We lease production equipment to small electronics assemblers who are moving from hand soldering to machine soldering.
We want a twin-station benchtop soldering robot: the operator loads one station while the machine solders at the other.

1. Volume: 300 machines a year.
2. Strokes: 570 mm across, 340 mm fore and aft at each station independently, 100 mm vertically, and a full turn of the tool. The tip must cover 450 mm across at any angle of approach.
3. Payload: 10 kg on each station, 2 kg on the tool.
4. Speed: 600 mm/s horizontally, 400 mm/s vertically, 300 degrees/s in turning. It must return to a joint within 0.1 mm.
5. It feeds 1 mm flux-cored wire at 50 mm/s, and notices when the wire runs out or jams.
6. A joint taught 4 mm too low must not damage the board.
7. Our nests for the left station have four M4 screws on a 175 mm square. Our plates for the right one use M4 holes on a 12 mm grid, six by five. Work and nest stand up to 75 mm tall.
8. Everything, including all movement, stays within 1100 mm width, 800 mm depth and 900 mm height. Mass is at most 75 kg without work.
9. Supplies: 230 V, 350 W, and air at 4 bar through a 6 mm hose. Our teaching pendant has a nine-pin D-sub plug and connects at the front.
10. Emergency stop to ISO 13850: it cuts power to drives and heat, and the tool must not drop.
11. Solder spatter and flux fall on the machine daily. It cleans its own tip, and the waste comes out without tools.
12. Our technicians service belts and electronics from above, with the machine on its bench.
13. The maker is a general machine builder with suppliers for castings, mouldings, sheet metal, profiles, machining, welding, gears, coatings and wiring.

## Design

**Who moves, the work or the tool**

The operator must reach one station while the other is being soldered, so I start with what moves. A bridge that travels fore and aft over two fixed stations would move beam and head together, about 18 kg by estimate, and would keep both stations under the machine. A jointed arm has the same fault: the station being loaded lies in its sweep. I let each station travel on its own Y axis and put only X, Z and the turning axis R on a fixed bridge. A table then comes forward to the operator by itself.

The units stand 332 mm apart. The tip stands 33 mm off the R axis, which works from x = -286.5 to 283.5. At every angle the tip therefore covers -253.5 to 250.5, or 504 mm. The X stroke needs 744 mm between the columns: 571 of travel, 110 of carriage, two 15 mm bumpers, and room for the left stop block.

**Belts across, a screw down**

At 600 mm/s a screw of 20 mm lead would turn at 1800 rpm, where a stepper has little torque left. A 20-tooth pulley with a 3 mm belt moves 60 mm a turn, so the motor runs at 600 rpm. I count on half the holding torque of a 1.2 N m motor: 0.6 N m / 9.55 mm = 63 N, rated 60. A table with 10 kg of work moves about 12 kg, which gives 5 m/s² before friction, and full speed after 36 mm. The same motor serves X, where some 11 kg moves.

Each Y unit runs on two 12 mm miniature rails 52 mm apart. With 100 N on the table's side edge, 100 mm out, the couple is 10 N m / 0.052 m = 190 N a block, against a rating of 3.72 kN. On the rear edge, 135 mm from the blocks' middle, the same load tips each block with 7 N m, against 36. X gets 15 mm rails: 11 kg hung about 110 mm ahead makes 12 N m, or 210 N a rail over their 57 mm spacing, against 11.4 kN.

Vertically the sum differs. Carrier, shaft, iron and 2 kg of payload weigh about 3.5 kg, or 34 N. A belt with 60 N would spend more than half its force on the weight. A ball screw of 20 mm lead gives 0.6 × 2π / 0.02 = 188 N, which I rate at 165 N after losses. A lead that steep runs back under load, so the Z motor has a power-off brake.

For R, a motor on the Z carrier would rise with it and drag its lead along. I use a 16 mm ball spline instead. Its nut turns in a sleeve in the bottom plate of the head, and the motor stays put. Through 3 to 1 it gives 0.21 × 3 = 0.63 N m. A swinging dog stops R 184.5 degrees either side of home: more than a full turn, but not enough to wind up the iron's lead.

**Touching the board softly**

The iron leans 50 degrees from upright, which leaves room above the joint for the feed needle. It rides on a short sprung rail with 8 mm of give along the iron, which is 8 × cos 50° = 5.1 mm of Z. The spring starts at about 2.4 N and ends near 5.6 N (0.4 N/mm over 6 and 14 mm). The price is that the tip wipes 1.2 mm sideways for each millimetre of Z. A rigid mount would put the whole Z force on the board.

Two steel rollers, geared together, push the wire. The spring's 8 N acts on an arm of 50 mm against the roller's 29 mm, so the nip closes with 14 N. A sensor above the rollers sees the wire run out, and one below sees whether it comes through.

**Keeping solder off the rails**

Plastic bellows would be burnt by spatter and would take length from the stroke. I put a fixed aluminium cover over each Y unit, and the carriage reaches round both its edges. Its wings pass between bed wall and cover with 1 mm below and 2 mm above. The beam has a fixed cover too, with four carriage posts reaching round it.

The tip is blown clean in the mouth of a steel box beside the left table. Box and blow pipe end 2 mm below the table's top, because a box 103 mm high would keep an iron that leans left away from the table's left edge. To be cleaned, the tip dips 10 mm into the box. That brings the iron's clamp 3 mm below the table's top, so the left table comes forward first. A stainless tray pulls out of its left side by hand.

**What 300 a year asks of the shapes**

Long pieces are 6063 extrusions. The Y beds alone use 600 × 0.576 = 346 m a year, enough for a die, and screw ports and walls come with the section. Rail seats, shoulders and motor bore are then cut in one set-up. A welded steel frame of the same sections would weigh nearly three times as much and still need that machining.

The head's plates and the Z carrier, which hold the bearings, are milled from 6061. The head is a 9.5 mm back plate with 19 mm plates above and below, located by dowels. The head cover, the flags and most brackets are laser-cut sheet, which needs no special tools at this volume.

I buy motors, drivers, rails, screw, spline, soldering station, safety relay and motion controller. The electronics stand on the steel floor of the base. Head wiring climbs the left column and runs through a chain of 38 mm radius. The X motor's lead climbs the right column.

**Putting it together and getting back in**

The base is screwed up, fitted with fascia, floor and rear panel, and wired from above. Then come the deck, the Y units, and the bridge; the beam rests on a dowel in each column while it is squared. The Z and R mechanism is built on the bench and screwed to the back plate as one unit. Feeder, covers, tool and soldering station follow.

For a new belt on X or Y, the idler slides 6 mm toward the motor. The Y covers lie on end plates 9.5 mm thick and are screwed down into them; 3 mm plates would leave room only for screws that face the ends. Once table and saddle plate are off, the cover lifts away.

The hatch between the Y units is cut in two across. In one piece it would lie under the tables and need 586 mm free behind the machine to slide out. Each half is held by two screws, and lifts straight up while the tables stand over the other.

**Check against the brief**

- Strokes: met. The bumpers leave 571, 341 and 101 mm, and software limits 0.5 mm short of each bumper leave 570, 340 and 100 mm. R: met, 369 degrees. Tip cover: met, 504 mm at every angle, as a leaning iron passes over the dross box; how well box and blow pipe clean so low down is to be tested. While the R axis is left of x = -283, the controller keeps the iron from turning toward the left column, where it would strike the station's bracket. The tip cover doesn't need that corner.
- Payload: met on the rails. A stalled Z drive, with 335 N at the tip, shifts the iron plate on its two M4 screws: 335 N × 127 mm / 20 mm = 2.1 kN a screw, where friction holds some 0.5 kN. Dowels must hold the plate as well.
- Speeds: to be tested, Z above all, since its motor turns at 1200 rpm on 24 V.
- Return within 0.1 mm: to be tested. The steppers have no encoders, and guide play alone may give ±0.02 mm at the tip.
- Wire: the speed needs one roller turn a second, which is met, and run-out is sensed. The lower sensor notices wire that fails to arrive, but wire jammed further down the tube still fills its beam: missed. A sensor of the wire's movement must replace it. One that fits the 8 mm it has under the rollers has to be found, and tested with jams.
- Joint taught 4 mm low: the 5.1 mm of give covers it, but the hot tip wipes nearly 5 mm across the board: missed. The iron's short rail must stand upright, so that the tip gives straight up. How it then carries the leaning iron, the spring and the feed needle has to be worked out, and tested on boards.
- Work interfaces: met, with M4 threads on a 175 mm square at the left and on a 12 mm grid, six by five, at the right. The raised tip stands 85 mm above the left table and 94 mm above the right saddle, for work 75 mm tall. The weak spot is the iron's clamp: 63 mm from the joint its corner hangs only 9 mm above tip height, so tall parts must not stand on that side.
- Envelope: met. Width is 956 mm with the head at its right end, depth 691 mm with the table at its rear end (about 720 with the hose), height 793 mm. Mass: met at 65 kg.
- Power: to be tested. The soldering station takes 150 W, which leaves 200 W for the rest. Air and pendant connections: met, by a 6 mm fitting on a 7 bar valve and a nine-pin D-sub socket in the fascia.
- Stop: the relay takes mains off motor supply and soldering station and cuts the brake's current, and only a separate button resets it. The brake sits on the Z motor, so it holds the tool only while the short belt to the screw is whole: missed. The brake must sit on the screw itself, under the pulley so that the belt still lifts out. There it has to hold 34 N × 0.02 m / 2π = 0.11 N m, and the back plate, 18 mm behind the screw's axis, leaves it less than 36 mm across. Such a brake has to be found, and the Z motor and both pulleys raised to make room for it. That makes the head taller, for which 900 − 793 = 107 mm are free. Conformity is to be tested. Nor does a stop button replace a guard: nothing yet keeps the operator's hands from the moving tables and the hot iron. A guard that leaves the loading place free has to be worked out, within the envelope.
- Spatter: the rails of X and Y are covered, the iron's short rail is not, nor is the spline shaft, which lies bare for up to 116 mm below the head; life to be tested. The hatch's seams, 0.3 mm wide, lie open above the electronics; what falls through them is to be tested too. Tip cleaning: fitted, but how clean the air leaves the tip is to be tested. Tool-free tray: met.
- Service from above: the belts of Y and Z lift out upward, from under covers and a lid that are screwed from above: met. The X belt is reached from the front, and the R belt comes off only with the spline shaft out: missed. Reaching them from above would take a new beam and head; will the buyer accept this? Electronics: missed in part. Only three of the six drivers have their screws within the 216 mm opening, and both power supplies are screwed from below. I accept the narrow opening so that the Y units can stand close together. The electronics beside it, and both power supplies, must therefore stand on plates that unscrew within it and slide into it once the units in the middle are out, with slack in their leads. The floor and its wiring have to be laid out anew for that.

The model that follows doesn't have these yet: the sensor of the wire's movement, the upright rail, the brake on the screw, a way to the belts of X and R from above, the plates for the electronics, the iron plate's dowels, and the guard. I won't release it before they are drawn, the brake first; only the two belts may stay as they are, if the buyer accepts them.

design.py (build123d, millimetres) builds the pieces and their assembly, and ends with product, the parts list, where each made piece names the folder of its shop programs. Its other words: bodies: what moves as one, the first standing still; joins: how the copies of a body hold; joints: a tree, each at 0 in the pose drawn; stops: copies that meet at the end of a range; couples: gears, screws, belts and cables; followers: pushed along until they touch; springs: their two ends; cables: drawn only; order: each copy with the way it comes from, and how far; show: about six seconds of the product at work; pushed: stays until it is moved on; slings: cloth or cord fast to two bodies; carries: the load of its use; yearly: how many are made in a year; spec: the ratings, loads, sizes and flows of such a product; drives: what moves each axis; tools: tool points with their payload. Part 1 of 5:

FILE: design.py
"""Benchtop twin-table soldering robot. Strokes: X 570, Y1 and Y2 340, Z 100, R a full turn; and a wire feeder."""

import math
from functools import cache

from build123d import *


# Stock plate and sheet
T3, T5, T6, T8, T10, T13, T19 = 3.04, 4.76, 6.35, 7.94, 9.53, 12.7, 19.05
THIN, SHEET, THICK, HEAVY = 1.21, 1.52, 1.9, 2.28

# Metric coarse threads, their clearance holes, and the heads of ISO 4762
PITCH = {3: 0.5, 4: 0.7, 5: 0.8, 6: 1, 8: 1.25}
CLEAR = {3: 3.4, 4: 4.5, 5: 5.5, 6: 6.6, 8: 9}
COUNTERBORE = {3: 6.2, 4: 7.8, 5: 9.5, 6: 11}
CAP_HEAD = {3: 5.5, 4: 7, 5: 8.5, 6: 10}
CAP_KEY = {3: 2.5, 4: 3, 5: 4, 6: 5}
SMALL_KEY = {3: 2, 4: 2.5, 5: 3}
WASHER = {3: (7, 0.5), 4: (9, 0.8)}
CLINCH = {3: (4.2, 6.3, 1.5), 4: (5.4, 7.9, 2)}  # self-clinching nuts: hole, body, height
LEAD_IN = 0.4  # chamfer of a seat
TIGHT, RING_TIGHT = 0.02, 0.008  # interference of a press fit, and of a bearing's turning ring
DOWEL_D = 6  # ISO 2338
DOWEL_PRESS, DOWEL_SLIP = DOWEL_D - TIGHT, DOWEL_D + TIGHT
DOWEL_SLOT = 1  # a dowel's free way toward another dowel or face that locates the same piece

# Ball bearings: bore, outside, width
B685, B608, B6000, B6007 = (5, 11, 5), (8, 22, 7), (10, 26, 8), (35, 62, 14)

RIGHT, LEFT, BACK, FRONT, UP, DOWN = (1, 0, 0), (-1, 0, 0), (0, 1, 0), (0, -1, 0), (0, 0, 1), (0, 0, -1)
BOTH = (-1, 1)


def grid(xs, ys):
    return [(x, y) for x in xs for y in ys]


def corners(across, along, x=0, y=0):
    return grid((x - across / 2, x + across / 2), (y - along / 2, y + along / 2))


def row(pitch, count, middle=0):
    return [middle + pitch * (k - (count - 1) / 2) for k in range(count)]


def shifted(points, by):
    return [(a + by[0], b + by[1]) for a, b in points]


def polar(radius, angle, about=(0, 0)):
    return about[0] + radius * math.cos(math.radians(angle)), about[1] + radius * math.sin(math.radians(angle))


# Base: heights from the bench, depths from the lower fascia
HALF, REAR_Y, DECK_Y, DECK_Z = 372, 622, 38, 132
FOOT_H, FOOT_D, FOOT_X, FOOT_STUD = 20, 40, 330, 13
SIDE_W, SIDE_WALL = 16, 2.5
INNER = HALF - SIDE_W
SLOT_Z, SLOT_MOUTH, SLOT_ROOM, SLOT_DEEP = (43, 120), 8.2, 16.5, 9  # T-slot 8 of the 30 series
SIDE_GROOVES = (60, 66, 97, 103)
SIDE_PORTS = [(-8, 27), (-6.5, 106)]
CROSS_Y, CROSS_W = (175, 556), 25
FLOOR_Z = FOOT_H + THICK
WAY_X, WAY_Z, WAY_D = (-290, -166, -60, 60, 166, 290), 78, 24  # cable ways in the cross members
SENSOR_WAY_D = 10
CROSS_SCREW_X, LEDGE_SCREW_X, LEDGE_SCREW_Y, FLOOR_LEDGE = row(230, 3), row(138, 6), 21, 5
FLOOR_SCREWS = grid(CROSS_SCREW_X, CROSS_Y) + grid(LEDGE_SCREW_X, [LEDGE_SCREW_Y])
DECK_REAR, PANEL_FLANGE, PANEL_GAP = REAR_Y + SHEET, 20, 0.3
HATCH_W, HATCH_SPLIT, HATCH_SCREW_X = 215, 366, (-90, 90)  # it lifts out between the Y covers
NOSE_Y, NOSE_Z, SLOPE, FASCIA_WALL = -21, 104, 30, 2.5
BROW_Y = NOSE_Y + (DECK_Z - NOSE_Z) / math.tan(math.radians(SLOPE))
FASCIA_LINE = [(0, FOOT_H, 1), (0, 68, 6), (NOSE_Y, 80, 10), (NOSE_Y, NOSE_Z, 8), (BROW_Y, DECK_Z, 15)]
FASCIA_PORTS = [(6, 26), (-15, 92), (30, 125.5)]
CAP_REAR, CAP_REBATE, CAP_SIDE_SCREWS = 50, 50.2, [(44, 43), (44, 105)]
BUTTON_X, STOP_X, BUTTON_UP = (-144, 33, 83, 133, 183, 283), 233, 28
ROCKER_X, SOCKET_X, SWITCH_Z = (168, 248), -261, 44
ROCKER_CUT, SOCKET_CUT, SOCKET_SCREWS = (28.5, 22), (19.6, 11.4), (-12.5, 12.5)  # KCD4 rocker; D-sub 9
LEGEND_T = 0.8
INLET_AT, INLET_CUT, INLET_SCREWS = (166, 72), (27.5, 32), (-20, 20)  # IEC 60320 C14
FAN_AT, FAN_SCREWS = (0, 72), corners(50, 50)
OUTLET_AT, OUTLET_CUT = (60, 72), (27.5, 20)  # IEC 60320 sheet F, for the station's cord
GLAND_AT, GLAND_D, GLAND_TL, GLAND_RING = (-320, 100), 12, 8, 1  # M12 cable gland: thread, its length, sealing ring
GLAND_S, GLAND_H, GLAND_HEX, GLAND_NECK = 15, 21, 5, 12.4  # flats, height, top of the hexagon, neck
GLAND_SEAL, GLAND_CMAX, GLAND_NS, GLAND_NT, GLAND_PANEL = 9.8, 7, 18, 5, 2  # seal outside and inside; the locknut's flats, thickness and offset
EARTH_AT, EARTH_BAR_AT, EARTH_BAR_SCREWS, EARTH_WAYS = (215, 595), (90, 590), [(-29, 0), (29, 0)], row(8, 6)
REAR_EARTH, FASCIA_EARTH, FASCIA_RIB_Y = (120, 100), (225, 60.5), 11

# Electronics on the floor
DRIVER_X, DRIVER_Y, DRIVER_SCREWS = row(88, 6, -40), 275, (-56, 56)
RELAY_AT, RELAY_SCREWS, RELAY_PLUG_X, RELAY_H = (290, 275), [(0, -55), (0, 55)], 45, 32
MOTOR_SUPPLY_AT, MOTOR_SUPPLY_SCREWS = (200, 465), corners(150, 50)
LOGIC_SUPPLY_AT, LOGIC_SUPPLY_SCREWS = (3, 480), corners(74, 62)
MOTION_AT, MOTION_SCREWS = (-255, 450), corners(150, 90)
BOARD_AT, BOARD_SIZE, BOARD_SCREWS, BOARD_T, STANDOFF_H = (-105, 450), (100, 70), corners(90, 60), 1.6, 10
BOARD_TERMINALS = dict(supply=(29, 27), drives=(29, -27), stop=(4, -27), signals=(-22, -27), brake=(-28, 27), valve=(-10, 27))
VENT_X, VENT_Y = row(14, 15), 90
FLOOR_NUTS = shifted(grid(DRIVER_X, DRIVER_SCREWS), (0, DRIVER_Y)) + shifted(MOTION_SCREWS, MOTION_AT) + shifted(RELAY_SCREWS, RELAY_AT) + shifted(EARTH_BAR_SCREWS, EARTH_BAR_AT) + [EARTH_AT]

# Belt drives: HTD 3M on NEMA 23 and NEMA 17 motors
BELT_PITCH, BELT_BACK, BELT_LAND, BELT_TOOTH = 3, 0.8, 0.38, 1.05
TEETH, WIDE_BELT, NARROW_BELT = 20, 15, 9
PULLEY_R = TEETH * BELT_PITCH / (2 * math.pi)
HUB_L, HUB_SCREW, FLANGE_T, BELT_PLAY = 7.5, 4.2, 1.2, 1.3
WEB_T, BELT_Z = 5, 9.5
NEMA23, NEMA23_HOLES, NEMA23_PILOT, NEMA23_FLANGE = 56.4, corners(47.14, 47.14), 38.1, 5
NEMA17, NEMA17_HOLES, NEMA17_PILOT, REAR_SOCKET = 42.3, corners(31, 31), 22, (12, -45)
MOTOR_PLATE, MOTOR_SLOTS, TENSION = (84, 60), corners(70, 24), 3
MOTOR_WINDOW, MOTOR_WINDOW_SHIFT, AXIS_SET_SCREWS = (72, 60), 4, (-45, 45)
IDLER_SLIDE, IDLER_SLIDE_W, IDLER_KEY, IDLER_LOCKS = (-14, 8), 40, (14, 10), [(-8, -15.5), (-8, 15.5)]
SLACK, TAKE_UP = 6, 3  # the idler's way toward the motor, to put the belt on, and away from it
IDLER_BEARING_Z, SHIM_T, IDLER_SPACER = (1, 13), 1, 7
IDLER_TREAD, IDLER_FLANGE = PULLEY_R - BELT_LAND - BELT_TOOTH, 1
CLAMP_L, CLAMP_IN, CLAMP_OUT, CLAMP_SLOT, CLAMP_DEEP, CLAMP_TOOTH = 24, 4, 19.5, 3.6, WIDE_BELT + 0.2, 1.8
PAD_FACE, PAD_SCREWS = PULLEY_R + BELT_BACK - 0.1, grid(row(12, 2, CLAMP_L / 2), [WIDE_BELT / 2])
BUMPER_D, BUMPER_H, BUMPER_STUD = 10, 15, 10
RELIEF_D = 12.7  # of the reliefs that leave the bumpers their stroke
END_STOP_W, END_STOP_SCREWS, END_STOP_GRIP = 25, (-7.5, 7.5), 15.5
LOW_STOP, HIGH_STOP = (16, T13), (29, 25.4)  # height of the bumper's axis, and length
SENSOR_SCREWS, SENSOR_BEAM, SENSOR_AHEAD = [(-9, -4), (9, -4)], 7, 17
FLAG_L, FLAG_SCREWS, FLAG_BITE = 22, (8, 15), 2.5  # every flag reaches so far past its light beam
FLAG_GAP = SENSOR_BEAM - FLAG_BITE

# Profile rails: width, height, hole pitch, screw, counterbore depth, datum shoulder; block top, underside, width, length, hole pattern
RAIL12 = dict(w=12, h=8, pitch=25, m=3, sink=4.5, step=1.2, top=13, gap=3, wide=27, long=45.4, holes=corners(20, 20), deep=3.5)
RAIL15 = dict(w=15, h=15, pitch=60, m=4, sink=5.3, step=2, top=28, gap=4.3, wide=34, long=61.4, holes=corners(26, 26), deep=5)

# Y units: across from a unit's middle, heights from the deck
Y_X, Y_FRONT, Y_W, Y_H, Y_WALL = 166, 40, 116, 30, 2.5
Y_START, Y_END = Y_FRONT + T3, REAR_Y - T3
Y_HOME, Y_TRAVEL, Y_DRAWN = 194.5, 341, (186, 0)  # every travel leaves 0.5 at each end for the software limits
BED_WALL_Z, SKIRT_Z, WING_GAP = 13, 19.5, 1
COVER_GAP, COVER_BAR, BED_RIB = 2, 12, 2.5
BED_PORT, COVER_SCREW_X = (44.5, 7.5), (Y_W - COVER_BAR) / 2
COVER_SCREWS = grid((-COVER_SCREW_X, COVER_SCREW_X), (Y_START - T10 / 2, Y_END + T10 / 2))
Y_RAIL_X, Y_RAIL_L, Y_RAIL_MID = 26, 400, Y_HOME + Y_TRAVEL / 2
Y_RAIL_SCREWS = grid((-Y_RAIL_X, Y_RAIL_X), row(RAIL12["pitch"], 16, Y_RAIL_MID))
Y_MOTOR, Y_SPAN = 86, 517.5
BED_SCREWS = grid((-36.5, 36.5), (70, 260, 440, 585))
DECK_SCREWS = [(s * Y_X + k * 20, y + k * 3) for s in BOTH for y in CROSS_Y for k in BOTH]
SADDLE_W, SADDLE_L, SADDLE_Z, CHEEK_IN = 138, 110, 31.5, 59
SADDLE_SCREWS, SADDLE_FIELD = corners(127, 64), grid(row(12, 6), row(12, 5))
CARRIAGE_SEAT, CARRIAGE_TOP, Y_BLOCK_SUNK = WEB_T + RAIL12["top"], Y_H - Y_WALL - COVER_GAP, 2.5
CARRIAGE_MID = (CARRIAGE_SEAT + CARRIAGE_TOP) / 2
IDLER_RELIEF_Y, IDLER_RELIEF_L = SADDLE_L / 2 + 1, 10
SHORT_REACH = CARRIAGE_MID - WEB_T - FLAG_GAP
Y_SENSOR, Y_SENSOR_WAY = (33.5, Y_HOME - SADDLE_L / 2 - CLAMP_L - SENSOR_AHEAD), (34, 137)
Y_CLAMP_SCREWS = [Y_SENSOR[0] - x for x in FLAG_SCREWS]
Y_STOPS = [(-27, Y_RAIL_MID + s * ((Y_TRAVEL + SADDLE_L) / 2 + BUMPER_H)) for s in BOTH]
TABLE, TABLE_SHIFT = 200, 35
FIXTURE_HOLES = corners(175, 175, 0, TABLE_SHIFT)

# Bridge: heights from the beam's middle
COLUMN_W, COLUMN_D, COLUMN_Y, COLUMN_WALL, COLUMN_CAP_SCREWS = 28, 90, 515, 6, (8, 20)
COLUMN_MID = COLUMN_Y + COLUMN_D / 2
COLUMN_BOLTS = grid(row(50, 2, COLUMN_MID), SLOT_Z)
COLUMN_GROOVES = row(68, 2, COLUMN_MID)
COLUMN_DOWELS = grid(COLUMN_GROOVES, [92])
RISER_Y = 582  # cable way through side member and column
BEAM_Z, BEAM_H, BEAM_FRONT, BEAM_REAR, BEAM_WALL, BEAM_BACK = 535, 100, 528, 603, 3.5, 4
BEAM_TOP = BEAM_Z + BEAM_H / 2
SEAT_Y, SEAT_W, SEAT_EDGE, WEB_Y = 554.5, 15.88, 20.5, 557.5
BAND_Y = SEAT_Y - RAIL15["step"]
BEAM_REST = (RISER_Y, BEAM_TOP - BEAM_WALL - DOWEL_D / 2)  # the beam hangs on a dowel in each column while it is squared and bolted
BEAM_PORTS = grid((570, 594), (-42, 42))
BEAM_COVER_Y, BEAM_COVER_H, BEAM_COVER_SCREWS = 503, 82, grid((-391, 391), (-15.5, 15.5))
X_CARRIAGE_W, X_CARRIAGE_H, X_CARRIAGE_T, X_CARRIAGE_Y = 110, 105, 9.5, SEAT_Y - RAIL15["top"]
X_MAX, X_TRAVEL, HEAD_X = HALF - BUMPER_H - X_CARRIAGE_W / 2, 571, 62
X_MIN = X_MAX - X_TRAVEL
X_RAIL_Z, X_RAIL_L, X_RAIL_MID = 28.5, 640, X_MIN + X_TRAVEL / 2 + 0.5  # the motor's screw holes lie wholly inside the round ends of the rail seats
X_RAIL_SCREWS = grid(row(RAIL15["pitch"], 11, X_RAIL_MID), (-X_RAIL_Z, X_RAIL_Z))
RAIL_SEAT_Z = [s * (X_RAIL_Z + (RAIL15["w"] - SEAT_W) / 2) for s in BOTH]
X_MOTOR, X_SPAN = 316, 669
X_STOP = (X_MIN - X_CARRIAGE_W / 2 - BUMPER_H, -33.5)
COLUMN_BUMPER = (BAND_Y - HIGH_STOP[0], BEAM_Z + X_STOP[1])
X_BLOCK_SCREWS, X_BLOCK_SUNK = [(x, s * X_RAIL_Z + z) for s in BOTH for x, z in RAIL15["holes"]], 4
X_POSTS = corners(84, 94.5)
X_CLAMP, X_CLAMP_EAR, X_CLAMP_SCREWS = X_CARRIAGE_W / 2 - CLAMP_L, 6, (8, 15.5)
X_SENSOR = (X_MIN - X_CARRIAGE_W / 2 - SENSOR_AHEAD, 39.5)
X_SENSOR_WAY, HARNESS_X, HARNESS_WAY_D = (-361, 29), (-359, -342), 13
LONG_REACH = BAND_Y - X_CARRIAGE_Y + X_CARRIAGE_T / 2 - FLAG_GAP
HOOD_SCREWS = grid([X_MOTOR - 66], (-20, 20))

# Cable chain 15 x 30, radius 38
CHAIN_W, CHAIN_H, CHAIN_R, CHAIN_WALL, CHAIN_Y = 40, 19.5, 38, 1.5, 565
CHAIN_X, CHAIN_LINKS, CHAIN_TAB = -305, (23, 5, 6), 28
CHAIN_PITCH = 2 * CHAIN_R * math.sin(math.pi / 2 / CHAIN_LINKS[1])
CHAIN_BEND = CHAIN_LINKS[0] * CHAIN_PITCH
CHAIN_END = CHAIN_BEND - CHAIN_LINKS[2] * CHAIN_PITCH
CHAIN_SCREWS = [(-20, -14), (-8, -14)]

# Head: from the middle of the back plate's front face, heights from the underside
HEAD_Y, HEAD_Z = 490.5, 474
HEAD_W, HEAD_FRONT, HEAD_H, HEAD_R = 116, -90.5, 319, 10
HEAD_GAP = SHEET + 0.18
PLATE_REAR, LEDGE_Z, LEDGE_SCREWS, LID_SCREWS = 11.5, 7, (-30, 0, 30), (-35, 35)
SHAFT_AT, SHAFT_D = (-18, -54), 16
SCREW_AT, SCREW_LEAD, GUIDE_AT, GUIDE_D, GUIDE_SEAT = (35, -18), 20, (-38, -16), 10, 10
GUIDE_LOCK, GUIDE_LOCK_L = (GUIDE_AT[1], T19 - GUIDE_SEAT / 2), 12  # a set screw clamps the guide shaft's foot; its top end is free to follow the heat
NUT_SEAT, BUSH_D, BUSH_L, BUSH_CLIPS = 24.05, 19, 29, (3.5, 24.2)
BUSH_SEAT = BUSH_D + 0.02  # with room for retaining compound
TOP_Z, TOP_SCREWS, TOP_DOWELS, BOTTOM_DOWEL, DOWEL_DEEP = 267, (-50, -22, 8), (-36, 50), (15, 13), 8
GUIDE_L = TOP_Z - T19 + 2 * GUIDE_SEAT - 0.15
HEAD_DOWELS = grid(TOP_DOWELS, [TOP_Z + T19 / 2]) + [BOTTOM_DOWEL]
Z_TRAVEL, Z_RISE, CARRIER_Z = 101, 25.5, 142
Z_SPAN, Z_MOTOR_Y = 58.5, -58
Z_MOTOR_AT = (SCREW_AT[0] - math.sqrt(Z_SPAN**2 - (SCREW_AT[1] - Z_MOTOR_Y) ** 2), Z_MOTOR_Y)
Z_BELT_ANGLE = math.degrees(math.asin((SCREW_AT[1] - Z_MOTOR_Y) / Z_SPAN))
PAIR_W, LOCK_SPACER, LOCK_NUT = 16, 4, 5  # two 6000 bearings, spacer and nut
PAIR_SEAT = PAIR_W - 0.3  # the outer rings stand proud, so their retainer clamps them
JOURNAL, JOURNAL_Z = PAIR_W + LOCK_SPACER + LOCK_NUT + 0.5, TOP_Z + PAIR_SEAT - PAIR_W
RETAINER_SCREWS = [(-17, 0), (17, 0)]
NUT_SCREWS = [polar(16, a) for a in (45, 135, 225, 315)]
Z_STOPS = grid([4], (CARRIER_Z + Z_RISE - Z_TRAVEL - BUMPER_H, CARRIER_Z + Z_RISE + T19 + BUMPER_H))
Z_SENSOR = (-22, CARRIER_Z + Z_RISE + T19 + SENSOR_AHEAD)
R_TEETH, R_SPAN, R_BELT_ANGLE, R_SLACK, R_TAKE_UP = 60, 51.9, -12, 5, 1.5
R_MOTOR_AT = polar(R_SPAN, R_BELT_ANGLE, SHAFT_AT)
R_MOUNT_H, R_MOUNT_SCREWS = 31.75, [(27, -35.3), (45, -35.3)]
RING_SCREWS = [polar(37, a) for a in (45, 135, 225, 315)]
SLEEVE_Z, SLEEVE_L, SLEEVE_FLANGE, SLEEVE_BORE, SPLINE_NUT = T19 - B6007[2], 53, 3, 18, (31, 50)
R_FLAG_R, R_FLAG_SCREWS = 28, [(0, -13), (0, 13)]
R_SENSOR = (SHAFT_AT[0] - R_FLAG_R - FLAG_GAP, SHAFT_AT[1], SLEEVE_Z + SLEEVE_L + THIN / 2)
R_BRACKET_SCREWS = (10, 20)
SENSOR_RELIEF_L, SENSOR_RELIEF_DEEP, BRACKET_RELIEF_X = 20, 3, R_SENSOR[0] + 1
DOG_R, DOG_T, DOG_NOSE, DOG_W, DOG_HEEL, DOG_SWING, DOG_PIVOT, DOG_PIVOT_L, STRIKER_L = 43, 3.42, 18, 4, 20, 30, 5, 6, 16  # R's stop
DOG_AT, STRIKER_R = (SHAFT_AT[0], SHAFT_AT[1] + DOG_R), SPLINE_NUT[0] / 2 + STRIKER_L
R_OVER = math.degrees(math.asin((polar(DOG_R, DOG_SWING)[1] - DOG_W / 2) / math.hypot(STRIKER_R, 2)) - math.atan(2 / STRIKER_R)) - DOG_SWING  # past the half turn
HEAD_WAY, HEAD_WAY_D, JUNCTION_AT, JUNCTION_SCREWS = (8, 228), 24, (2, 253), (-19, 19)
CLIP_D, CLIP_BAND = 4, 1.2  # the clips squeeze the sheath of the iron's lead
CLIP_Z, COVER_SCREW_Z, FEEDER_MOUNT_Z, CLIP_EYE = (24, 97), 305, (146, 266), (-8.5, CLIP_D / 2 + CLIP_BAND)
SPACER_W, SPACER_Z = 12, (FEEDER_MOUNT_Z[0] - 8, FEEDER_MOUNT_Z[1] + 8)
CHAIN_BRACKET_X, CHAIN_BRACKET_Z = CHAIN_X + CHAIN_END - HEAD_X, BEAM_TOP + 2 * CHAIN_R - HEAD_Z
CHAIN_BRACKET_SCREWS = [(-21, -20), (-7, -20)]

# Wire feeder: from the drive roller's axis on the body's outer face
FEEDER_AT, FEEDER_FOOT = (121.5, -39.5, 189), HEAD_W / 2 - SHEET + HEAVY
FEED_FRONT, FEED_REAR, FEED_TOP, FEED_STEP, FEED_BOTTOM, FEED_W, FEED_R = -46, 23, 38, (-19, -39), -63, 59.5, 4
CHEEK_X = -56.5
FEED_PLATES = (CHEEK_X + T6 / 2, -T6 / 2)
FEED_COVER_SCREWS, FEED_REAR_SCREWS, FEED_SKIRT_SCREW = (-11, 23), (-50, 26), 3
FEED_ACCESS = (-11, -36, -28)
FEED_BRACKET = (18.5, -70, 107)
FEED_WAY, FEED_WAY_D, LEAD_WAY_D = (-41, -42), 12, 7
GEAR_MODULE, GEAR_TEETH, GEAR_W, BACKLASH, GEAR_BORE = 1, 16, 3, 0.06, 8.5
ROLLER_X, ROLLER_D, ROLLER_L, ROLLER_SCREW = 5.5, 15.7, 14, 10.6
ROLLER_BORE, ROLLER_SPIGOT, ROLLER_TREAD, PINCH_PIN_L = 5.02, GEAR_BORE + 0.03, (4, 8), ROLLER_L + 1.9
ARM_LIFT = 0.5  # 1 mm wire holds the pinch roller so far open; empty, the nip closes to 0.3 and grips 0.5 mm wire
PINCH_Y = -GEAR_MODULE * GEAR_TEETH - ARM_LIFT
WIRE_X, WIRE_Y = 11, PINCH_Y / 2
PIVOT, PIVOT_D, ARM_X, ARM_TOP = (-21, -29), 6.35, 0.3, 27
CROSS_PIN_D, CROSS_PIN_L = 2, 10
PIVOT_SEAT, PIVOT_BEARING = PIVOT_D + 0.02, PIVOT_D + 0.08
CLIP_GROOVE, CLIP_GROOVE_D = (CHEEK_X - 0.9, CHEEK_X - 0.1), 4  # DIN 6799
ARM_FRONT, ARM_REST, SPRING_AT, STOP_PIN_Z, STOP_PIN_D = -27, -17, (5, 21), 23, 2.5
ARM_SHUT = math.degrees(ARM_LIFT / PIVOT[1])
STOP_PIN_AT = (ARM_REST + STOP_PIN_D / 2 + ARM_LIFT * (1 - STOP_PIN_Z / PIVOT[1]), STOP_PIN_Z)
LEVER_X, LEVER_HUB = -43.5, 6
PRESS_BLOCK, PRESS_SCREWS = (-45, -28.5), [(-38, 13), (-38, 30)]
RELEASE = math.degrees((ARM_FRONT - PRESS_BLOCK[1]) / (ARM_TOP - PIVOT[1]))  # the nip opens to 1.6 and the gears stay in mesh
PINCH_SPRING = dict(wire=0.7, outer=4.8, active_coils=11, free_length=18, fitted_length=15)
WIRE_SENSOR_Z, GUIDE_Z, GUIDE_SCREWS, GUIDE_H = (21, -22), (31, -37), (0, 7), 15.88
SPOOL_AT, SPOOL_D, SPOOL_W, SPINDLE_D, SPINDLE_L, SPINDLE_FOOT, COLLAR_L = (-14.5, 97), 54, 28, 12, 86, 8, 24
SPINDLE_HOLE = (5, 8)

# Tool: from the top of the shaft clamp; the iron's own sizes run from its tip
TOOL_Z, TOOL_ANGLE = 433, 20
SHAFT_CLAMP_W, SHAFT_CLAMP_Y, SHAFT_CLAMP_H = 34, (-38, 16), 53
SHAFT_SEAT, SHAFT_SLIT, SHAFT_SLIT_ROOT, TONGUE_Y, TONGUE_Z = 25, (2, 15), -7, -30, -29
PINCH_SCREWS, SPARE_HOLES = [(-11.5, -7), (11.5, -7)], grid((-10, 10), (-23, -38))
SHAFT_KEY_Z, TRACK_EDGE = -20, 7.86  # a set screw bears on both edges of a ball track
ARC_AT, ARC_R, ARC_W, ARC_SWEEP, ARC_SLOT = (-12, -190), 144.5, 27, (92, 37.5), (89, 53)
ARC_SCREWS = [polar(ARC_R, a, ARC_AT) for a in (ARC_SLOT[0], 81.5)]
ARC_CLIP, ARC_SPARE_R = 70, 153
TIP_AT, IRON_TILT, IRON_D, IRON_L = (-33, -194), 50, 20, 172  # iron and needle lie in one plane with the R axis
IRON_PLATE, IRON_PLATE_W, IRON_PLATE_SCREWS = (68.5, 172), 36, grid(row(20, 2), [166])
IRON_SPARE_HOLES, IRON_LARGE_HOLES = grid(row(20, 2), (93, 103, 149)), grid([0], (79, 120))
IRON_RAIL_MID, IRON_RAIL_L = 112, 70
IRON_RAIL_SCREWS = row(RAIL12["pitch"], 3, IRON_RAIL_MID)
IRON_BLOCK_Z, IRON_CLAMP_Z, IRON_GIVE = 101, 54, 8  # Z stalled on the tip puts 26 N m on a block rated 36
IRON_CLAMP_TOP = IRON_CLAMP_Z + T10
SLIDE_Y, SLIDE_W, SLIDE_SUNK, SLIDE_SCREWS = TONGUE_Y + RAIL12["top"], 30, 3.2, (-8, 8)
IRON_EAR, IRON_SLIT = (8, 16), 1.2
PLUNGER_AT, PLUNGER_L = (28, -16), 25
BUFFER_W, BUFFER_FOOT, BUFFER_WINDOW, BUFFER_SCREWS = 18, (4, 103), (4, 77), (83, 98)
BUFFER_Y = (TONGUE_Y - T8, PLUNGER_AT[1] + 7)
IRON_SPRING = dict(wire=0.6, outer=7.4, active_coils=9, free_length=25, fitted_length=19)
ROD_AT, ROD_D, ROD_Z, ROD_JOINT_Z = (-28, -7), 4, (36, 119), 42
NEEDLE_AT, NEEDLE_TILT, SWIVEL_D, SWIVEL_Y = (-28.5, -161), 9, 10, -16
ROD_JOINT, *ARC_END_SCREWS = [polar(x, -IRON_TILT, polar(z, 90 - IRON_TILT, TIP_AT)) for x, z in [(ROD_AT[0], ROD_JOINT_Z), *IRON_PLATE_SCREWS]]
LINK_L = math.dist(ROD_JOINT, NEEDLE_AT)

# Soldering station, its bracket, the air valve and the dross box
STATION, STATION_Y, STATION_Z = (110, 140, 246), 497, 118
STATION_KEYS, STATION_KEY_Z = row(19, 3), 159
STATION_SOCKETS = [(0, 25), (20, 220)]  # mains and iron
BRACKET_REAR, BRACKET_Z, BRACKET_SCREW_Z, BRACKET_SCREW_Y = 642, (194, 320), (208, 308), (531, 617)
VALVE_AT, VALVE, VALVE_SCREWS = (633, 196), (22, 16, 56), (8, 22)
DROSS_AT, DROSS, DROSS_AIR_Z = (-307, 426.5), (54, 115, 45), 22  # lower than the table's top, so a leaning iron passes over it
DROSS_FOOT, DROSS_SCREWS = (20, 64), grid([DROSS[0] / 2 + 12], (-22, 22))
TRAY_H, TRAY_GRIP, TRAY_PLAY = 18, 12, 0.5
BLOW_PIPE = dict(d=3, wall=0.5, radius=8, first=14, rise=4, angle=105, mouth=8)  # blows over the tip and down into the box


# ---------------------------------------------------------------- features


def block(xs, ys, zs, mode=Mode.ADD):
    with Locations((sum(xs) / 2, sum(ys) / 2, sum(zs) / 2)):
        Box(abs(xs[1] - xs[0]), abs(ys[1] - ys[0]), abs(zs[1] - zs[0]), mode=mode)


def span(width, middle=0):
    return middle - width / 2, middle + width / 2


def disc(d, z0, z1, mode=Mode.ADD):
    with Locations((0, 0, (z0 + z1) / 2)):
        Cylinder(d / 2, abs(z1 - z0), mode=mode)


def spots(way, level, points):
    """Places on a face that looks along `way` and lies at `level`; the points give the other two coordinates."""
    axis = [abs(v) for v in way].index(1)
    return [Plane((*p[:axis], level, *p[axis:]), x_dir=BACK if axis == 0 else RIGHT, z_dir=way).location for p in points]


def drill(places, d, depth):
    with Locations(*places):
        Cylinder(d / 2, depth, align=(Align.CENTER, Align.CENTER, Align.MAX), mode=Mode.SUBTRACT)


def countersink(places, d, mouth):
    with Locations(*places):
        Cone(d / 2, mouth / 2, (mouth - d) / 2, align=(Align.CENTER, Align.CENTER, Align.MAX), mode=Mode.SUBTRACT)


def tap(places, m, depth, blind=False):
    drill(places, m, depth)
    if blind:
        drill(places, m - PITCH[m], depth + 3 * PITCH[m])


def clearance(places, m, depth, sunk=0, flush=False):
    drill(places, CLEAR[m], depth)
    if sunk:
        drill(places, COUNTERBORE[m], sunk)
    if flush:
        countersink(places, CLEAR[m], 2.24 * m)


def seat(places, d, depth):
    """An H7 seat with its lead-in."""
    drill(places, d, depth)
    countersink(places, d, d + 2 * LEAD_IN)


def slot(places, d, long, depth, turn=0, lead_in=0):
    """`long` lies between the centres of its ends, along each place's x, or turned from it."""
    for place in places:
        with BuildPart(mode=Mode.PRIVATE) as room:
            with BuildSketch():
                SlotCenterToCenter(long, d, rotation=turn)
            extrude(amount=-depth)
            if lead_in:
                with BuildSketch():
                    SlotCenterToCenter(long, d + 2 * lead_in, rotation=turn)
                extrude(amount=-lead_in, taper=45)
        add(place * room.part, mode=Mode.SUBTRACT)


def outline(*points, mode=Mode.ADD):
    """A closed outline in the open sketch; a third number rounds that corner."""
    with BuildSketch(mode=Mode.PRIVATE) as shape:
        Polygon(*[p[:2] for p in points], align=None)
        for x, y, radius in [p for p in points if len(p) > 2 and p[2] > 0]:
            fillet(shape.vertices().sort_by_distance((x, y, 0))[0], radius)
    add(shape.sketch, mode=mode)


def wall(line, thickness, bend=None):
    """An even wall to the left of a line; its corners take their own radii, or all the inside radius `bend`."""
    ways = [(Vector(*b[:2]) - Vector(*a[:2])).normalized() for a, b in zip(line, line[1:])]
    near, far = [], []
    for p, a, b in zip(line, ways[:1] + ways, ways + ways[-1:]):
        turn = round(a.cross(b).Z, 6)
        out = Vector(-a.Y - b.Y, a.X + b.X) * (thickness / (1 + a.dot(b)))
        radius = 0 if not turn else p[2] if bend is None else bend + thickness * (turn > 0)
        near.append((p[0], p[1], radius))
        far.append((p[0] + out.X, p[1] + out.Y, radius and radius - math.copysign(thickness, turn)))
    outline(*near, *far[::-1])


def turned(*profile):
    """Revolves a half section of (radius, height) about z."""
    with BuildSketch(Plane.XZ, mode=Mode.PRIVATE) as half:
        outline(*profile)
    revolve(half.sketch, Axis.Z)


def hexagon(flats, z0, z1, mode=Mode.ADD):
    with BuildSketch(Plane.XY.offset(z0), mode=Mode.PRIVATE) as shape:
        RegularPolygon(flats / 2, 6, major_radius=False)
    extrude(shape.sketch, z1 - z0, mode=mode)


def window(xs, ys, radius, mode=Mode.SUBTRACT):
    with Locations((sum(xs) / 2, sum(ys) / 2)):
        RectangleRounded(abs(xs[1] - xs[0]), abs(ys[1] - ys[0]), radius, mode=mode)


def ports(points, m, boss=0):
    """Screw ports of an extrusion, at the tap's core size."""
    with Locations(*points):
        if boss:
            Circle(boss)
        Circle((m - PITCH[m]) / 2, mode=Mode.SUBTRACT)


def grooves(points, radius=0.8):
    with Locations(*points):
        Circle(radius, mode=Mode.SUBTRACT)


# ---------------------------------------------------------------- base


def side_section():
    with BuildSketch(Plane.XZ.offset(-DECK_Y)) as section:
        window((-SIDE_W, 0), (FOOT_H, DECK_Z), 1.5, Mode.ADD)
        window((3.5 - SIDE_W, -3), (55, 99), 2)
        for z in SLOT_Z:
            window((-SLOT_DEEP, -SIDE_WALL), span(SLOT_ROOM, z), 0.5)
            window((-SLOT_DEEP / 2, 2), span(SLOT_MOUTH, z), 0.5)
        grooves([(0, z) for z in SIDE_GROOVES])
        ports(SIDE_PORTS, 4)
    return section.sketch


@cache
def make_side_member_right():
    with BuildPart() as side:
        extrude(side_section(), REAR_Y - DECK_Y, dir=BACK)
        block((-T10, 0), (DECK_Y, CAP_REBATE), (FOOT_H, DECK_Z), Mode.SUBTRACT)  # rebate for the end cap
        tap(spots(RIGHT, -T10, CAP_SIDE_SCREWS), 4, SIDE_W)
        clearance(spots(RIGHT, 0, grid(CROSS_Y, SLOT_Z)), 5, SIDE_W, sunk=SLOT_DEEP / 2)
        drill(spots(RIGHT, 0, [(RISER_Y, WAY_Z)]), WAY_D, SIDE_W)
        slot(spots(RIGHT, 0, COLUMN_DOWELS[:1]), DOWEL_SLIP, DOWEL_SLOT, SIDE_W / 2)
        drill(spots(RIGHT, 0, COLUMN_DOWELS[1:]), DOWEL_SLIP, SIDE_W / 2)
        tap(spots(BACK, REAR_Y, SIDE_PORTS), 4, 12)
    return side.part


def make_side_member_left():
    return mirror(make_side_member_right(), Plane.YZ)


def cross_section():
    with BuildSketch(Plane.YZ) as section:
        window(span(CROSS_W), (FLOOR_Z, DECK_Z - T6), 1, Mode.ADD)
        for zs in ((31, 38.5), (47.5, 115)):
            window(span(CROSS_W - 9), zs, 2)
        ports([(0, z) for z in SLOT_Z], 5)
    return section.sketch


def make_cross_member():
    with BuildPart() as cross:
        extrude(cross_section(), INNER, both=True)
        for s in BOTH:
            tap(spots((s, 0, 0), s * INNER, [(0, z) for z in SLOT_Z]), 5, 16)
        tap(spots(UP, DECK_Z - T6, [(x, y - CROSS_Y[0]) for x, y in DECK_SCREWS if y < sum(CROSS_Y) / 2]), 5, 12)
        tap(spots(UP, DECK_Z - T6, grid(HATCH_SCREW_X, [0])), 5, 12)
        drill(spots(UP, DECK_Z - T6, [(s * Y_X, 0) for s in BOTH]), DOWEL_PRESS, 12)
        tap(spots(DOWN, FLOOR_Z, grid(CROSS_SCREW_X, [0])), 4, 10)
        tap(spots(DOWN, FLOOR_Z, [(s * FOOT_X, 0) for s in BOTH]), 8, 10)
        drill(spots(FRONT, -CROSS_W / 2, [(x, WAY_Z) for x in WAY_X]), WAY_D, CROSS_W)
        tap(spots(BACK, CROSS_W / 2, [REAR_EARTH]), 4, 6)
    return cross.part


def deck_half(s):
    """It lies under one Y unit, whose motor and idler slide hang in its windows."""
    x, idler = s * Y_X, Y_MOTOR + Y_SPAN
    with BuildSketch(mode=Mode.PRIVATE) as plan:
        window((s * (HATCH_W / 2 + PANEL_GAP), s * (INNER - 1.5)), (DECK_Y, DECK_REAR), 1, Mode.ADD)
        window(span(MOTOR_WINDOW[1], x), span(MOTOR_WINDOW[0], Y_MOTOR + MOTOR_WINDOW_SHIFT), 4)
        window(span(IDLER_SLIDE_W + 2, x), (idler + IDLER_SLIDE[0] - SLACK - 1, idler + IDLER_SLIDE[1] + TAKE_UP + 1), 3)
    extrude(plan.sketch, T6)
    clearance(spots(UP, T6, [p for p in DECK_SCREWS if s * p[0] > 0]), 5, T6, flush=True)
    clearance(spots(UP, T6, grid([x], CROSS_Y)), DOWEL_D, T6)
    tap(spots(UP, T6, shifted(BED_SCREWS, (x, 0))), 4, T6)
    drill(spots(UP, T6, shifted([Y_SENSOR_WAY], (x, 0))), SENSOR_WAY_D, T6)


def make_deck_left():
    with BuildPart() as deck:
        deck_half(-1)
        tap(spots(UP, T6, shifted(DROSS_SCREWS, DROSS_AT)), 4, T6)
    return deck.part


def make_deck_right():
    with BuildPart() as deck:
        deck_half(1)
    return deck.part


def deck_hatch(ys, cross):
    """Either half lifts straight up and opens the electronics bay, while the tables stand over the other."""
    with BuildPart() as hatch:
        with BuildSketch():
            window(span(HATCH_W), ys, 1, Mode.ADD)
        extrude(amount=T6)
        clearance(spots(UP, T6, grid(HATCH_SCREW_X, [cross])), 5, T6, flush=True)
    return hatch.part


def make_deck_hatch_front():
    return deck_hatch((DECK_Y, HATCH_SPLIT), CROSS_Y[0])


def make_deck_hatch_rear():
    return deck_hatch((HATCH_SPLIT + PANEL_GAP, DECK_REAR), CROSS_Y[1])


def on_slope(x):
    return Pos(x, NOSE_Y, NOSE_Z) * Rot(SLOPE, 0, 0) * Pos(0, BUTTON_UP, 0)


def fascia_section():
    with BuildSketch(Plane.YZ) as section:
        wall([(DECK_Y - 0.4, DECK_Z), *FASCIA_LINE[::-1], (14, FOOT_H)], FASCIA_WALL)
        window((1, FASCIA_PORTS[0][0]), (FOOT_H + 1, FASCIA_PORTS[0][1]), 0.5, Mode.ADD)
        window(span(9, FASCIA_PORTS[2][0]), (FASCIA_PORTS[2][1] - 1, DECK_Z - 2), 0.4, Mode.ADD)
        window((NOSE_Y + 1, FASCIA_PORTS[1][0] + 1), span(9, FASCIA_PORTS[1][1]), 0.4, Mode.ADD)
        window((1, FASCIA_RIB_Y), span(8, FASCIA_EARTH[1]), 0.4, Mode.ADD)
        window((FASCIA_PORTS[0][0], LEDGE_SCREW_Y + 6), (FLOOR_Z, FLOOR_Z + FLOOR_LEDGE), 0.4, Mode.ADD)  # ledge for the floor's front edge
        ports(FASCIA_PORTS, 4, boss=4.4)
    return section.sketch


def make_fascia():
    with BuildPart() as fascia:
        extrude(fascia_section(), HALF - T10, both=True)
        for s in BOTH:
            tap(spots((s, 0, 0), s * (HALF - T10), FASCIA_PORTS), 4, 10)
        drill([on_slope(x) for x in BUTTON_X], 19.5, FASCIA_WALL + 1)
        drill([on_slope(STOP_X)], 16.5, FASCIA_WALL + 1)
        with BuildSketch(Plane.XZ):
            for x in ROCKER_X:
                window(span(ROCKER_CUT[0], x), span(ROCKER_CUT[1], SWITCH_Z), 1.7, Mode.ADD)
            window(span(SOCKET_CUT[0], SOCKET_X), span(SOCKET_CUT[1], SWITCH_Z), 2, Mode.ADD)
        extrude(amount=-FASCIA_WALL, mode=Mode.SUBTRACT)
        clearance(spots(FRONT, 0, [(SOCKET_X + x, SWITCH_Z) for x in SOCKET_SCREWS]), 3, FASCIA_WALL)
        tap(spots(BACK, FASCIA_RIB_Y, [FASCIA_EARTH]), 4, 6, blind=True)
        tap(spots(DOWN, FLOOR_Z, grid(LEDGE_SCREW_X, [LEDGE_SCREW_Y])), 4, FLOOR_LEDGE)
    return fascia.part


@cache
def make_end_cap_right():
    with BuildPart() as cap:
        with BuildSketch(Plane.YZ):
            outline(*FASCIA_LINE, (CAP_REAR, DECK_Z), (CAP_REAR, FOOT_H))
        extrude(amount=-T10)
        clearance(spots(RIGHT, 0, FASCIA_PORTS + CAP_SIDE_SCREWS), 4, T10, sunk=4.4)
    return cap.part


def make_end_cap_left():
    return mirror(make_end_cap_right(), Plane.YZ)


def make_floor():
    with BuildPart() as floor:
        with BuildSketch():
            window(span(2 * INNER - 1), (15, REAR_Y - 0.5), 2, Mode.ADD)
            with Locations(*[(x, VENT_Y) for x in VENT_X]):
                SlotOverall(60, 5, rotation=90, mode=Mode.SUBTRACT)
        extrude(amount=THICK)
        clearance(spots(UP, THICK, grid((-FOOT_X, FOOT_X), CROSS_Y)), 8, THICK)
        clearance(spots(UP, THICK, FLOOR_SCREWS + shifted(MOTOR_SUPPLY_SCREWS, MOTOR_SUPPLY_AT)), 4, THICK)
        clearance(spots(UP, THICK, shifted(LOGIC_SUPPLY_SCREWS, LOGIC_SUPPLY_AT)), 3, THICK)
        drill(spots(UP, THICK, FLOOR_NUTS), CLINCH[4][0], THICK)
        drill(spots(UP, THICK, shifted(BOARD_SCREWS, BOARD_AT)), CLINCH[3][0], THICK)
    return floor.part


def rear_screws():
    return [(s * (HALF + x), z) for s in BOTH for x, z in SIDE_PORTS]


def mains_screws():
    return [(x + side, z) for x, z in (INLET_AT, OUTLET_AT) for side in INLET_SCREWS]


def make_rear_panel():
    """A channel whose flanges lie under the deck and over the floor; its flat ears cover the ends of the side members."""
    low, high, half = FLOOR_Z + PANEL_GAP, DECK_Z - T6 - PANEL_GAP, INNER - 3
    with BuildPart() as panel:
        with BuildSketch(Plane.YZ):
            wall([(SHEET - PANEL_FLANGE, low), (SHEET, low), (SHEET, high), (SHEET - PANEL_FLANGE, high)], SHEET, SHEET)
        extrude(amount=half, both=True)
        with BuildSketch(Plane.XZ):
            for s in BOTH:
                window((s * INNER, s * HALF), (FOOT_H, DECK_Z), 2, Mode.ADD)
                window((s * (half - 2), s * (INNER + 2)), (low + 5, high - 5), 1, Mode.ADD)
        extrude(amount=-SHEET)
        with BuildSketch(Plane.XZ):
            for cut, (x, z) in ((INLET_CUT, INLET_AT), (OUTLET_CUT, OUTLET_AT)):
                window(span(cut[0], x), span(cut[1], z), 2, Mode.ADD)
            for x in row(7, 7):
                with Locations((FAN_AT[0] + x, FAN_AT[1])):
                    SlotOverall(54 - abs(x), 4, rotation=90)
        extrude(amount=-SHEET, mode=Mode.SUBTRACT)
        clearance(spots(BACK, SHEET, rear_screws() + shifted(FAN_SCREWS, FAN_AT)), 4, SHEET)
        drill(spots(BACK, SHEET, mains_screws()), CLINCH[3][0], SHEET)
        drill(spots(BACK, SHEET, [REAR_EARTH]), CLINCH[4][0], SHEET)
        drill(spots(BACK, SHEET, [GLAND_AT]), GLAND_D + 0.2, SHEET)
    return panel.part


def make_interface_board():
    with BuildPart() as board:
        block(span(BOARD_SIZE[0]), span(BOARD_SIZE[1]), (0, BOARD_T))
        drill(spots(UP, BOARD_T, BOARD_SCREWS), 3.2, BOARD_T)
    return board.part


# ---------------------------------------------------------------- belt drives


def make_motor_plate():
    with BuildPart() as plate:
        with BuildSketch():
            RectangleRounded(*MOTOR_PLATE, 4)
            with Locations(*MOTOR_SLOTS):
                SlotCenterToCenter(TENSION, CLEAR[4], mode=Mode.SUBTRACT)
            Circle(NEMA23_PILOT / 2 + 0.15, mode=Mode.SUBTRACT)  # NEMA 23 face
        extrude(amount=T6)
        tap(spots(UP, T6, NEMA23_HOLES), 5, T6)
    return plate.part


def make_idler():
    bore, rim, half = (B685[1] - RING_TIGHT) / 2, 11, 9
    side = [(4.75, IDLER_SPACER / 2), (bore, IDLER_SPACER / 2), (bore, half - LEAD_IN), (bore + LEAD_IN, half), (rim, half), (rim, half - IDLER_FLANGE), (IDLER_TREAD, half - IDLER_FLANGE)]
    with BuildPart() as idler:
        turned(*side, *[(r, -z) for r, z in side[::-1]])  # seats for two 685 bearings
    return idler.part


def make_idler_slide():
    """It lies behind the web, with its key in a slot; two screws on the belt's side lock it once the belt is tight."""
    with BuildPart() as slide:
        with BuildSketch(Plane.XY.offset(-WEB_T)):
            window(IDLER_SLIDE, span(IDLER_SLIDE_W), 2, Mode.ADD)
        extrude(amount=-T6)
        with BuildSketch():
            SlotOverall(*IDLER_KEY)
        extrude(amount=-WEB_T)
        tap(spots(UP, 0, [(0, 0)]), 5, WEB_T + T6)
        tap(spots(UP, -WEB_T, IDLER_LOCKS), 4, T6)
    return slide.part


def drive_seats(motor, centres):
    """The NEMA 23 face on the back of a web, and the slots of the idler slide; x runs from the motor to the idler."""
    drill([motor], NEMA23_PILOT + 0.1, WEB_T)
    tap([motor * place for place in spots(DOWN, -WEB_T, NEMA23_HOLES)], 5, 2 * WEB_T)
    with BuildSketch(motor * Pos(centres + (TAKE_UP - SLACK) / 2, 0), mode=Mode.PRIVATE) as slots:
        SlotOverall(IDLER_KEY[0] + SLACK + TAKE_UP, IDLER_KEY[1] + 0.2)
        with Locations(*IDLER_LOCKS):
            SlotCenterToCenter(SLACK + TAKE_UP, CLEAR[4])
    extrude(slots.sketch, -WEB_T, mode=Mode.SUBTRACT)


def belt_grip():
    """A jaw grooved for an HTD 3M belt, which lies along x and enters from z = 0; set screws in the other jaw press the pad on its back."""
    land = PULLEY_R - BELT_LAND
    drill(spots(DOWN, 0, [(x, land - 0.25) for x in row(BELT_PITCH, CLAMP_L // BELT_PITCH, CLAMP_L / 2)]), CLAMP_TOOTH, CLAMP_DEEP)
    block((0, CLAMP_L), (land, land + CLAMP_SLOT), (0, CLAMP_DEEP), Mode.SUBTRACT)
    tap(spots(BACK, CLAMP_OUT, PAD_SCREWS), 3, CLAMP_OUT - PAD_FACE)


def make_belt_pad():
    with BuildPart() as pad:
        with BuildSketch():
            RectangleRounded(CLAMP_L - 1, WIDE_BELT, 1)
        extrude(amount=THICK)
    return pad.part


def make_y_belt_clamp():
    low = WEB_T + BELT_Z - WIDE_BELT / 2
    with BuildPart() as clamp:
        block((0, CLAMP_L), (CLAMP_IN, CLAMP_OUT), (0, CARRIAGE_TOP - low))
        block((0, CLAMP_L), (CLAMP_IN, 30), (CARRIAGE_SEAT - low, CARRIAGE_TOP - low))
        belt_grip()
        clearance(spots(RIGHT, CLAMP_L, [(y, CARRIAGE_MID - low) for y in Y_CLAMP_SCREWS]), 3, CLAMP_L)
    return clamp.part


def make_x_belt_clamp():
    """Its ear is screwed to the carriage's edge, so the belt is changed with the head in place."""
    high = WEB_Y - X_CARRIAGE_Y - BELT_Z + WIDE_BELT / 2
    with BuildPart() as clamp:
        block((0, CLAMP_L), (CLAMP_IN, CLAMP_OUT), (0, high))
        block((CLAMP_L, CLAMP_L + X_CLAMP_EAR), (CLAMP_IN, CLAMP_OUT), (high - 8, high + X_CARRIAGE_T))
        belt_grip()
        clearance(spots(LEFT, CLAMP_L, [(y, high + X_CARRIAGE_T / 2) for y in X_CLAMP_SCREWS]), 3, X_CLAMP_EAR)
    return clamp.part


def end_stop_screws(long):
    return grid([-long / 2], END_STOP_SCREWS)


def end_stop(axis, long):
    """It stands on z = 0, and holds a bumper on its face x = 0, end on to the carriage."""
    high = axis + BUMPER_D / 2
    with BuildPart() as stop:
        block((-long, 0), span(END_STOP_W), (0, high))
        clearance(spots(UP, high, end_stop_screws(long)), 4, high, sunk=high - END_STOP_GRIP)
        tap(spots(RIGHT, 0, [(0, axis)]), 4, T13, blind=True)
    return stop.part


def make_low_end_stop():
    return end_stop(*LOW_STOP)


def make_high_end_stop():
    return end_stop(*HIGH_STOP)


def sensor_holes(place):
    return [place * Pos(hole) for hole in SENSOR_SCREWS]

def home_flag(reach):
    """The foot lies on z = 0; the blade stands in the plane x = 0 and reaches along y into its sensor."""
    with BuildPart() as flag:
        with BuildSketch(Plane.XZ):
            wall([(-THIN / 2, FLAG_L), (-THIN / 2, 0), (FLAG_SCREWS[1] + 4, 0)], THIN, THIN)
        extrude(amount=4, both=True)
        block(span(THIN), (0, reach), (FLAG_L - 12, FLAG_L))
        clearance(spots(UP, THIN, [(x, 0) for x in FLAG_SCREWS]), 3, THIN)
    return flag.part


def make_short_flag():
    return home_flag(SHORT_REACH)


def make_long_flag():
    return home_flag(-LONG_REACH)


# ---------------------------------------------------------------- Y units


def pair(point):
    return [(s * point[0], point[1]) for s in BOTH]


def stop_holes(faces):
    """The screws of two low end stops that face each other."""
    return [(x + side, y + s * LOW_STOP[1] / 2) for s, (x, y) in zip(BOTH, faces) for side in END_STOP_SCREWS]


def bed_section():
    half = Y_W / 2 - 1
    with BuildSketch(Plane.XZ.offset(-Y_START)) as section:
        window(span(2 * half), (0, BED_WALL_Z), 0.5, Mode.ADD)
        window(span(2 * (half - Y_WALL)), (WEB_T, Y_H), 1.5)
        for x, z in pair(BED_PORT):
            window(span(7.4, x), (0.5, z + 3.7), 3, Mode.ADD)
        with Locations(*pair((Y_RAIL_X - (RAIL12["w"] + BED_RIB) / 2, WEB_T))):  # datum shoulders of the rails
            Rectangle(BED_RIB, 2 * RAIL12["step"])
        ports(pair(BED_PORT), 4)
    return section.sketch


def make_y_bed():
    with BuildPart() as bed:
        extrude(bed_section(), Y_END - Y_START, dir=BACK)
        for ys in zip((Y_START, Y_END), span(Y_RAIL_L, Y_RAIL_MID)):
            block(span(2 * Y_RAIL_X), ys, (WEB_T, BED_WALL_Z), Mode.SUBTRACT)
        drive_seats(Y_DRIVE, Y_SPAN)
        with BuildSketch():  # a hole and a slot for the dowels of the cross members
            with Locations((0, CROSS_Y[0])):
                Circle(DOWEL_SLIP / 2)
            with Locations((0, CROSS_Y[1])):
                SlotCenterToCenter(3, DOWEL_SLIP, rotation=90)
        extrude(amount=WEB_T, mode=Mode.SUBTRACT)
        tap(spots(FRONT, Y_START, pair(BED_PORT)) + spots(BACK, Y_END, pair(BED_PORT)), 4, 10)
        tap(spots(UP, WEB_T, Y_RAIL_SCREWS) + sensor_holes(Y_SENSOR_SEAT), 3, WEB_T)
        tap(spots(UP, WEB_T, stop_holes(Y_STOPS)), 4, WEB_T)
        clearance(spots(UP, WEB_T, BED_SCREWS), 4, WEB_T)
        drill(spots(UP, WEB_T, [Y_SENSOR_WAY]), SENSOR_WAY_D, WEB_T)
    return bed.part


def y_cover_section():
    """A bar along each edge stiffens it: 140 N in the middle do not bring it down on the carriage."""
    with BuildSketch(Plane.XZ.offset(T10 - Y_START)) as section:
        window(span(Y_W), (SKIRT_Z, Y_H), 1.5, Mode.ADD)
        window(span(Y_W - 2 * COVER_BAR), (0, Y_H - Y_WALL), 2.5)
    return section.sketch


def make_y_cover():
    with BuildPart() as cover:
        extrude(y_cover_section(), Y_END - Y_START + 2 * T10, dir=BACK)
        clearance(spots(UP, Y_H, COVER_SCREWS), 4, Y_H - SKIRT_Z)
    return cover.part


def make_y_end_plate():
    """The cover's bars lie on it and are screwed down from above; its tongue closes the cover's end."""
    with BuildPart() as plate:
        with BuildSketch():
            window(span(Y_W), (0.3, SKIRT_Z), 1.5, Mode.ADD)
            window(span(Y_W - 2 * COVER_BAR - 0.6), (SKIRT_Z - 5, Y_H - Y_WALL - 0.3), 3, Mode.ADD)
        extrude(amount=T10)
        clearance(spots(UP, T10, pair(BED_PORT)), 4, T10)
        tap(spots(BACK, SKIRT_Z, pair((COVER_SCREW_X, T10 / 2))), 4, 11, blind=True)
    return plate.part


def y_carriage_section():
    """A deck over the blocks, with wings that pass under the cover's skirts and cheeks that rise beside it."""
    low, high, riser = BED_WALL_Z + WING_GAP, SKIRT_Z - COVER_GAP, Y_W / 2 - COVER_BAR - 1.5
    side = [(12, 23, 1), (12, CARRIAGE_SEAT, 0.5), (riser - 4, CARRIAGE_SEAT, 0.5), (riser - 4, low, 0.5), (CHEEK_IN, low, 0.5), (CHEEK_IN, 3, 0.5), (SADDLE_W / 2, 3, 3),
            (SADDLE_W / 2, SADDLE_Z), (CHEEK_IN, SADDLE_Z), (CHEEK_IN, high, 0.5), (riser, high, 0.5), (riser, CARRIAGE_TOP, 1)]
    with BuildSketch(Plane.XZ) as section:
        outline(*side, *[(-p[0], *p[1:]) for p in side[::-1]])
    return section.sketch


def y_block_screws():
    return [(s * Y_RAIL_X + x, y) for s in BOTH for x, y in RAIL12["holes"]]


def make_y_carriage():
    with BuildPart() as carriage:
        extrude(y_carriage_section(), SADDLE_L / 2, both=True)
        slot(spots(UP, CARRIAGE_TOP, [(0, IDLER_RELIEF_Y)]), RELIEF_D, IDLER_RELIEF_L, CARRIAGE_TOP - CARRIAGE_MID)  # clears the idler's flange while the rear bumper gives
        clearance(spots(UP, CARRIAGE_TOP, y_block_screws()), 3, CARRIAGE_TOP - CARRIAGE_SEAT, sunk=Y_BLOCK_SUNK)
        tap(spots(UP, SADDLE_Z, SADDLE_SCREWS), 4, 11, blind=True)
        tap(spots(FRONT, -SADDLE_L / 2, grid(Y_CLAMP_SCREWS, [CARRIAGE_MID])), 3, 11, blind=True)
    return carriage.part


def make_saddle_plate():
    with BuildPart() as plate:
        with BuildSketch():
            RectangleRounded(SADDLE_W, SADDLE_L, 1)
        extrude(amount=T6)
        clearance(spots(UP, T6, SADDLE_SCREWS), 4, T6, flush=True)
        tap(spots(UP, T6, SADDLE_FIELD), 4, T6)
    return plate.part


def make_table():
    with BuildPart() as table:
        with BuildSketch(Pos(0, TABLE_SHIFT)):
            RectangleRounded(TABLE, TABLE, 3)
        extrude(amount=T10)
        clearance(spots(UP, T10, SADDLE_SCREWS), 4, T10, flush=True)
        tap(spots(UP, T10, FIXTURE_HOLES), 4, T10)
    return table.part


# ---------------------------------------------------------------- bridge


def column_section():
    with BuildSketch(Plane.XY.offset(FOOT_H)) as section:
        window((0, COLUMN_W), span(COLUMN_D, COLUMN_MID), 2, Mode.ADD)
        for s in BOTH:
            window((COLUMN_WALL, COLUMN_W - 3.5), (COLUMN_MID + s * 3.5, COLUMN_MID + s * (COLUMN_D / 2 - 5)), 1)
        grooves(grid((0, COLUMN_W), COLUMN_GROOVES) + grid((6, 13), span(COLUMN_D, COLUMN_MID)))
        ports([(x, COLUMN_MID) for x in COLUMN_CAP_SCREWS], 3)
    return section.sketch


@cache
def plain_column():
    with BuildPart() as column:
        extrude(column_section(), BEAM_TOP - FOOT_H)
        clearance(spots(RIGHT, COLUMN_W, COLUMN_BOLTS), 6, COLUMN_W, sunk=6)
        clearance(spots(RIGHT, COLUMN_W, shifted(BEAM_PORTS, (0, BEAM_Z))), 5, COLUMN_W, sunk=6)
        drill(spots(LEFT, 0, [(RISER_Y, WAY_Z), (RISER_Y, BEAM_Z)]), WAY_D, COLUMN_WALL)
        drill(spots(LEFT, 0, COLUMN_DOWELS + [BEAM_REST]), DOWEL_PRESS, COLUMN_WALL)
        tap(spots(FRONT, COLUMN_Y, shifted(BEAM_COVER_SCREWS[2:], (-HALF, BEAM_Z))), 4, 6)
        tap(spots(UP, BEAM_TOP, [(x, COLUMN_MID) for x in COLUMN_CAP_SCREWS]), 3, 8)
    return column.part


def make_column_right():
    plain = plain_column()
    with BuildPart() as column:
        add(plain)
        tap(spots(LEFT, 0, [COLUMN_BUMPER]), 4, COLUMN_WALL)
    return column.part


def make_column_left():
    mirrored = mirror(plain_column(), Plane.YZ)
    with BuildPart() as column:
        add(mirrored)
        tap(spots(RIGHT, 0, [(BRACKET_SCREW_Y[0], z) for z in BRACKET_SCREW_Z]), 4, COLUMN_WALL)
    return column.part


def make_column_cap():
    with BuildPart() as cap:
        with BuildSketch():
            window((0, COLUMN_W), span(COLUMN_D), 2, Mode.ADD)
        extrude(amount=T3)
        clearance(spots(UP, T3, [(x, 0) for x in COLUMN_CAP_SCREWS]), 3, T3, flush=True)
    return cap.part
